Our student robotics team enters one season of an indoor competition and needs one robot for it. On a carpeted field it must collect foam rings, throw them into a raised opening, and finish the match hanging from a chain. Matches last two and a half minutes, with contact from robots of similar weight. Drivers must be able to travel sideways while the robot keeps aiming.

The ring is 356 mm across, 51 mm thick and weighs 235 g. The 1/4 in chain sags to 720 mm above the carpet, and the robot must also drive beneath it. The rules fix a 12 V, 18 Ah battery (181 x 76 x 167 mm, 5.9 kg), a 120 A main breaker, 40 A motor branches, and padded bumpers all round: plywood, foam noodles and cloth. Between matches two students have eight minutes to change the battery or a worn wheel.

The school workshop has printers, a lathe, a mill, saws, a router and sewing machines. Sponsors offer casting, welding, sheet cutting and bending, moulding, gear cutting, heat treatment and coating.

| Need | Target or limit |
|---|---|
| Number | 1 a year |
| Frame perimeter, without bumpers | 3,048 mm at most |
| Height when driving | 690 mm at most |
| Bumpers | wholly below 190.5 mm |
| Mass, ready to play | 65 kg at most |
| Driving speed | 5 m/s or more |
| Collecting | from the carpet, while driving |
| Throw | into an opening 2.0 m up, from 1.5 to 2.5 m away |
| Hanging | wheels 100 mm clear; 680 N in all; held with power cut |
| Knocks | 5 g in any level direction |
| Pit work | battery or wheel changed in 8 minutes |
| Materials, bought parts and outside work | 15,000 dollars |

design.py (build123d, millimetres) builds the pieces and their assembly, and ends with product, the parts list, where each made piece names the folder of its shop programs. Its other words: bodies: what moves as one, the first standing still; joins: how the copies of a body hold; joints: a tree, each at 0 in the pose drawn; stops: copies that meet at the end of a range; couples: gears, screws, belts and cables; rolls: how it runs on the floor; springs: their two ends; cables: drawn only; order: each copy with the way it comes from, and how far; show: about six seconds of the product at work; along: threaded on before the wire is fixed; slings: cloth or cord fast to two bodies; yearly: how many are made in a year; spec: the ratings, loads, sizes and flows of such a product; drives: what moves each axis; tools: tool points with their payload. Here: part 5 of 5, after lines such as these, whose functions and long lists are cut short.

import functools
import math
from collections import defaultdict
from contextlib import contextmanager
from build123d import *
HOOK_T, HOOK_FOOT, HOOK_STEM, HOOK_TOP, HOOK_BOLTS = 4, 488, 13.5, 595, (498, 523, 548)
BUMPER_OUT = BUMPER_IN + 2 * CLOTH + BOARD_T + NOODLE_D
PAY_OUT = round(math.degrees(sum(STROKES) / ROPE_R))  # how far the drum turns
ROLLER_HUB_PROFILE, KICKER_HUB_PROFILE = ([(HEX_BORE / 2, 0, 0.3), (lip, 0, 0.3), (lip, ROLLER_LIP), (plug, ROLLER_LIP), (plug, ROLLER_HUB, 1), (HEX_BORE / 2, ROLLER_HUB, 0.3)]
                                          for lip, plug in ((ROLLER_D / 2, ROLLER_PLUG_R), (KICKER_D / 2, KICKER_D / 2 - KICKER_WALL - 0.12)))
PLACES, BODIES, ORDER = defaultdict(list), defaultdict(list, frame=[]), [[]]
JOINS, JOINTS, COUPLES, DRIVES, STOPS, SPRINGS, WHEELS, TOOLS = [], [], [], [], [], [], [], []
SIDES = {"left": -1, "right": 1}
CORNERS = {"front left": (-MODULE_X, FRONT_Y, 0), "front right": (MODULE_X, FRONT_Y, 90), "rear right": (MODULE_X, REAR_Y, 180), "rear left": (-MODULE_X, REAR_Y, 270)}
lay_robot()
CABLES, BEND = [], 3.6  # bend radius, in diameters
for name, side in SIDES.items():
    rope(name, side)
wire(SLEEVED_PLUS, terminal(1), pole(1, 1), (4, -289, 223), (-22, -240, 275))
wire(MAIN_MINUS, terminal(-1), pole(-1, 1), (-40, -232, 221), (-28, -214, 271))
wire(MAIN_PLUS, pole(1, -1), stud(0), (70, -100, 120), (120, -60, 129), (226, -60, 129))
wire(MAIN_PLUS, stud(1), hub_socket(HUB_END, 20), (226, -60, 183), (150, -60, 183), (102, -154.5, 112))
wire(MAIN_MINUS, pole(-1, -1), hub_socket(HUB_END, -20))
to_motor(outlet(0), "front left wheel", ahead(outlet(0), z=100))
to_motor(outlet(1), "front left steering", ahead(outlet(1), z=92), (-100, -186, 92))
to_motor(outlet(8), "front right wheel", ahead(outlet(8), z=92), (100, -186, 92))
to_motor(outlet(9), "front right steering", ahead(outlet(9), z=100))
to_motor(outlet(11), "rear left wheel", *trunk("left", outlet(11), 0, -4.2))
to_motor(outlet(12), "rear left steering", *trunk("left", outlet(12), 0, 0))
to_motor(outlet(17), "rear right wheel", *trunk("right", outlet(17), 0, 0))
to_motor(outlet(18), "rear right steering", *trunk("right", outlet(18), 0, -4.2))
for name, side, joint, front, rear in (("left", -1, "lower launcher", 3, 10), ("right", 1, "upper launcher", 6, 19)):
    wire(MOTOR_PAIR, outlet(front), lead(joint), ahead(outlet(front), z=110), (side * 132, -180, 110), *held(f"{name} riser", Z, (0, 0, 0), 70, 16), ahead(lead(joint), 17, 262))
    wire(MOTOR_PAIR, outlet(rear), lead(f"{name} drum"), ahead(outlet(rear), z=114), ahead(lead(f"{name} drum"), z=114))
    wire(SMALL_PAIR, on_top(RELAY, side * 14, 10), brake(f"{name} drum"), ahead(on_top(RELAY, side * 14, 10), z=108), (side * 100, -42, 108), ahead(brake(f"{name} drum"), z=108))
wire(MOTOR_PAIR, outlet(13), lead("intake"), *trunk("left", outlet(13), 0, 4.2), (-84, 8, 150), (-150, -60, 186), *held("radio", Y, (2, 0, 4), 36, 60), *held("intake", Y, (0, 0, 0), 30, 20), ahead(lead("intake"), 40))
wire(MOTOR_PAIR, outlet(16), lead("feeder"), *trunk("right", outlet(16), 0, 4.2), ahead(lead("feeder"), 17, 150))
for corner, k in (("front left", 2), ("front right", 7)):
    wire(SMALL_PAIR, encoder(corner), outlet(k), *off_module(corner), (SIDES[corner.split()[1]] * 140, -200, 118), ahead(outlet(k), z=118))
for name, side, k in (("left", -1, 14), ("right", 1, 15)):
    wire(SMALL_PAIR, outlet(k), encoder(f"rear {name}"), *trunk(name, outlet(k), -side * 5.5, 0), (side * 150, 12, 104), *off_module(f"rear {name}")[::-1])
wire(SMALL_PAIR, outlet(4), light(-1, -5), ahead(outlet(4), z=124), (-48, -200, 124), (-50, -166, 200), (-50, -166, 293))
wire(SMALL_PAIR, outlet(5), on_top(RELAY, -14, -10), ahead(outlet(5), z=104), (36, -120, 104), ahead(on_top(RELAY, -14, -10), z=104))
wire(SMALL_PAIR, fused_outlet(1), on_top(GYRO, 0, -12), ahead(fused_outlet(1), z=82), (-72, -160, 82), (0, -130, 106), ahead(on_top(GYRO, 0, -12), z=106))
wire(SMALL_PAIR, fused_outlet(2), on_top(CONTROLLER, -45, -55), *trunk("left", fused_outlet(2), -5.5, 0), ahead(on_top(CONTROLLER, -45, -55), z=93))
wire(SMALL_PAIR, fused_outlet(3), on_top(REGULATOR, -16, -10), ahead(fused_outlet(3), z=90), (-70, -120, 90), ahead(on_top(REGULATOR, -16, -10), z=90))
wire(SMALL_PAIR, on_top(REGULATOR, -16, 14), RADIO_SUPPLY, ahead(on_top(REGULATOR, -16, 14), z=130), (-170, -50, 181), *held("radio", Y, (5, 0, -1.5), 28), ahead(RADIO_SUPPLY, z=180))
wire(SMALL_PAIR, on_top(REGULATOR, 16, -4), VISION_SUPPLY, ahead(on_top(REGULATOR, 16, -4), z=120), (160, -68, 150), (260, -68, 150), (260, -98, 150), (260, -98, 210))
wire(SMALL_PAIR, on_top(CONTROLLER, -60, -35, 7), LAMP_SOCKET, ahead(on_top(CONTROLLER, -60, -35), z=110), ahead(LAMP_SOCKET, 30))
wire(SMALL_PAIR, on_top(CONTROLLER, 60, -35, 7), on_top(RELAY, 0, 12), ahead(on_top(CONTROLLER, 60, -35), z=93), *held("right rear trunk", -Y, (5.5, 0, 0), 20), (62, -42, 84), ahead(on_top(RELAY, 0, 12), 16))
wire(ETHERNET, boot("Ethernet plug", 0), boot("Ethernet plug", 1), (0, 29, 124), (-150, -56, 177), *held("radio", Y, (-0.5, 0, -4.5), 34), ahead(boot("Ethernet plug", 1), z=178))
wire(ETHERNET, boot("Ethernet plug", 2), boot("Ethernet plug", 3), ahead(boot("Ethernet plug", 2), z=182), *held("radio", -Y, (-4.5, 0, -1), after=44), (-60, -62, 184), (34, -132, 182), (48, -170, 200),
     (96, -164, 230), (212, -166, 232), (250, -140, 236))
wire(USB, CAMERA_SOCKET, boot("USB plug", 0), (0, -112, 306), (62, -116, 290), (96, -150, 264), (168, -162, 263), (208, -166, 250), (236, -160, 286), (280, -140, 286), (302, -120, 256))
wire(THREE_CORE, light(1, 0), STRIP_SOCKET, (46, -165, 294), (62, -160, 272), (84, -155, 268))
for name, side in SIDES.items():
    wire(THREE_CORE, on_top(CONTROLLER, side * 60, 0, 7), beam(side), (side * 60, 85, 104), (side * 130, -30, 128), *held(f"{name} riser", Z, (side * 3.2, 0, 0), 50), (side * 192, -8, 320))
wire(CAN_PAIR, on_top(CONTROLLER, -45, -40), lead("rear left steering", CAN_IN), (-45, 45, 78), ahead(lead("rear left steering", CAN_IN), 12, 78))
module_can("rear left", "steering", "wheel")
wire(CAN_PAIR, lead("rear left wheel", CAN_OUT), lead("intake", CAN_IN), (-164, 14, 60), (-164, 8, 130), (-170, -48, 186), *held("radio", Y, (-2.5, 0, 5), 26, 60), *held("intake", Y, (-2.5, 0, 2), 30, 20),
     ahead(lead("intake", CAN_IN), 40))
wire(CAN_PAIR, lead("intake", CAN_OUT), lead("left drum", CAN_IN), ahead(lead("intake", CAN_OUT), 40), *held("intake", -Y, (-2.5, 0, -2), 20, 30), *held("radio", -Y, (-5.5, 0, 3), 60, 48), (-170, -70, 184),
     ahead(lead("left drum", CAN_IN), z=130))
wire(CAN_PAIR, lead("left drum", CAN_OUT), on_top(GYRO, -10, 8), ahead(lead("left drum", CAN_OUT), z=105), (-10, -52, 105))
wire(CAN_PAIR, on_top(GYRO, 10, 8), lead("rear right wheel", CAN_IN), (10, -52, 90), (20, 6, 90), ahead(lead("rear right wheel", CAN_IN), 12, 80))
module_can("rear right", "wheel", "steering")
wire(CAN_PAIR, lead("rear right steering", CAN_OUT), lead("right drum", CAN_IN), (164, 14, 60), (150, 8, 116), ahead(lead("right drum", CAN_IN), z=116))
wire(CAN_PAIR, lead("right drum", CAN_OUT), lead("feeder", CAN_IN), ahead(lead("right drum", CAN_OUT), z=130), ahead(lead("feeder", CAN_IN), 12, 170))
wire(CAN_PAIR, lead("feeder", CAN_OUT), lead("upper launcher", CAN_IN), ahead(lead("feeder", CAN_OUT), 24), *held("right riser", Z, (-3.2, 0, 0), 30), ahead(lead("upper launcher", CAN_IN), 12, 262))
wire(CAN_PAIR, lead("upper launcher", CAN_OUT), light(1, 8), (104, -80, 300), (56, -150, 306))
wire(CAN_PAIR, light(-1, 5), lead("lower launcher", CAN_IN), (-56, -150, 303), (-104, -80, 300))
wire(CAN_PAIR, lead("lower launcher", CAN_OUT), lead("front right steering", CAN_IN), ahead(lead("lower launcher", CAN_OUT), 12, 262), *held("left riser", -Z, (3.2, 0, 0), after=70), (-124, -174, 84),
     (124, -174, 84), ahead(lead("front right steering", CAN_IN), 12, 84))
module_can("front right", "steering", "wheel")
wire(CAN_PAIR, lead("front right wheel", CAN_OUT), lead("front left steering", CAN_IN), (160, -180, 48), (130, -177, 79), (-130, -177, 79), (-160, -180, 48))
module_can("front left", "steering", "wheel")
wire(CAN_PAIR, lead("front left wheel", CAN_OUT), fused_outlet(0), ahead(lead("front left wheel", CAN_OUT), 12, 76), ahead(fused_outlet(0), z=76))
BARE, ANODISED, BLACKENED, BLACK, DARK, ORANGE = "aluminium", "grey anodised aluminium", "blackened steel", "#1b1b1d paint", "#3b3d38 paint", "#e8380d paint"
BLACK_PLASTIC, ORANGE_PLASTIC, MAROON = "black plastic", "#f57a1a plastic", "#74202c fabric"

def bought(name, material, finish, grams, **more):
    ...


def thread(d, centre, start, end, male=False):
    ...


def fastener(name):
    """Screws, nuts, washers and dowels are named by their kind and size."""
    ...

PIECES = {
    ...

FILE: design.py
    "Lamp nut": bought("panel nut M22 x 1.5", "PA6", BLACK_PLASTIC, 2, threads=[thread(22, (0, 0), 0, 5)]),
    "Beam emitter": bought("infrared break-beam emitter 5 V 0.02 A", "ABS", BLACK_PLASTIC, 3),
    "Beam receiver": bought("infrared break-beam receiver 5 V 0.01 A", "ABS", BLACK_PLASTIC, 3),
    "Bar tie": bought("cable tie 3.6 x 200, nylon, 180 N", "PA6", BLACK_PLASTIC, 0.8, flexible=True),
    "Post tie": bought("cable tie 3.6 x 370, nylon, 180 N", "PA6", BLACK_PLASTIC, 1.4, flexible=True),
    "P-clip 6": bought("nylon P-clip 6 mm, 10 wide, M4, black", "PA6", BLACK_PLASTIC, 0.65),
    "P-clip 10": bought("nylon P-clip 10 mm, 10 wide, M4, black", "PA6", BLACK_PLASTIC, 0.85),
    "P-clip 16": bought("nylon P-clip 16 mm, 12 wide, M5, black", "PA6", BLACK_PLASTIC, 1.64),
    "Ring": bought("foam game ring 14 in", "foam", "#ff6a1e plastic", 235, prop=True),
    "Rivet": bought("3/16 in aluminium blind rivet with steel mandrel, dome head, grip 1/4 in", "aluminium", BARE, 1.2, set=True),
    "Tee nut": bought("pronged tee nut M5, 10 high, flange 17", "mild steel", "zinc steel", 3, threads=[thread(5, (0, 0), -8.8, 1.2)]),
    "Washer M4": bought("large washer ISO7093 M4, 12 x 1", "zinc steel", "zinc steel", 0.8),
    "Washer M6": bought("large washer ISO7093 M6, 18 x 1.6", "zinc steel", "zinc steel", 2.8),
}
STEERING = [f"{name} steering" for name in CORNERS]
CLIMB = {f"{name} drum": PAY_OUT for name in SIDES}

product = {
    "name": "FRC competition robot 9496 (2024)",
    "yearly": 1,
    "pieces": {name: PIECES.get(name) or fastener(name) for name in PLACES},
    "bodies": dict(BODIES),
    "joins": JOINS,  # screws in tapped metal are set with thread locker, except beside polycarbonate
    "joints": JOINTS,
    "stops": STOPS,
    "couples": COUPLES,
    "springs": SPRINGS,
    "slings": [["Hook strap-1", "left hook", "right hook"]],
    "drives": DRIVES,
    "tools": TOOLS,
    "rolls": {"along": [0, -1, 0], "wheels": WHEELS},
    # Rails. 12 V from the battery (18 Ah) through the SB50 plug and the 120 A main breaker to the hub, on 6 AWG. The breaker is the hard stop of all
    #   drives; the driver's stop button, or a lost radio link, makes the controller disable them.
    # Hub, 40 A breakers, 12 AWG: eight swerve motors, two launcher motors, feeder, intake, two winches. Each motor carries its own driver and encoder,
    #   and brakes by shorting its windings. Its driver is set to 40 A, which gives "rated"; "peak" is its stall torque with no limit set. The winches
    #   run together, and find the bottom at 10 A.
    # Hub, 10 A breakers or fuses, 18 AWG: four steering encoders (0.06 A each), light controller (1 A), gyro (0.05 A), controller, regulator, brake relay.
    # Brake relay: 12 V 0.9 A to each winch's brake while the winches run. The controller's relay output drops when it is disabled, so a stop, a lost
    #   link or the main breaker lets the springs close them: 1 N m each, against 0.24 N m from the hanging robot.
    # Regulator: 12 V 2 A to the radio, 5 V 5 A to the vision computer, which feeds the camera by USB. Light controller: 5 V and data to the LED strip.
    # Controller: 5 V and one digital input to each beam sensor, 12 V to the signal lamp, Ethernet through the radio to the vision computer, and one CAN
    #   chain through all motors, encoders, gyro and light controller to the hub's 120 ohm terminator.
    "cables": CABLES,
    "order": ORDER[0],
    "show": [
        {"move": {"roll": -400, "intake": 1080, "feeder": 720}, "seconds": 1.2},
        {"move": dict.fromkeys(STEERING, 180), "seconds": 0.8},
        {"move": dict.fromkeys(STEERING, 0), "seconds": 0.6},
        {"move": {"lower launcher": 1080, "upper launcher": 1080}, "seconds": 0.7, "steady": True},
        {"move": {"lower launcher": 2160, "upper launcher": 2160, "feeder": 1440, "ring": 600}, "seconds": 0.7, "steady": True},
        {"move": {**CLIMB, "roll": 0}, "seconds": 1.2},
        {"move": dict.fromkeys(CLIMB, 0), "seconds": 1},
    ],
    "spec": {"grams": 58300, "size": [2 * BUMPER_OUT, 2 * BUMPER_OUT, HOOK_TOP], "volts": 12,
             "loads": [{"on": hook["on"], "newtons": 340, "way": [0, 0, 1], "at": hook["at"]} for hook in TOOLS[:2]]},
}
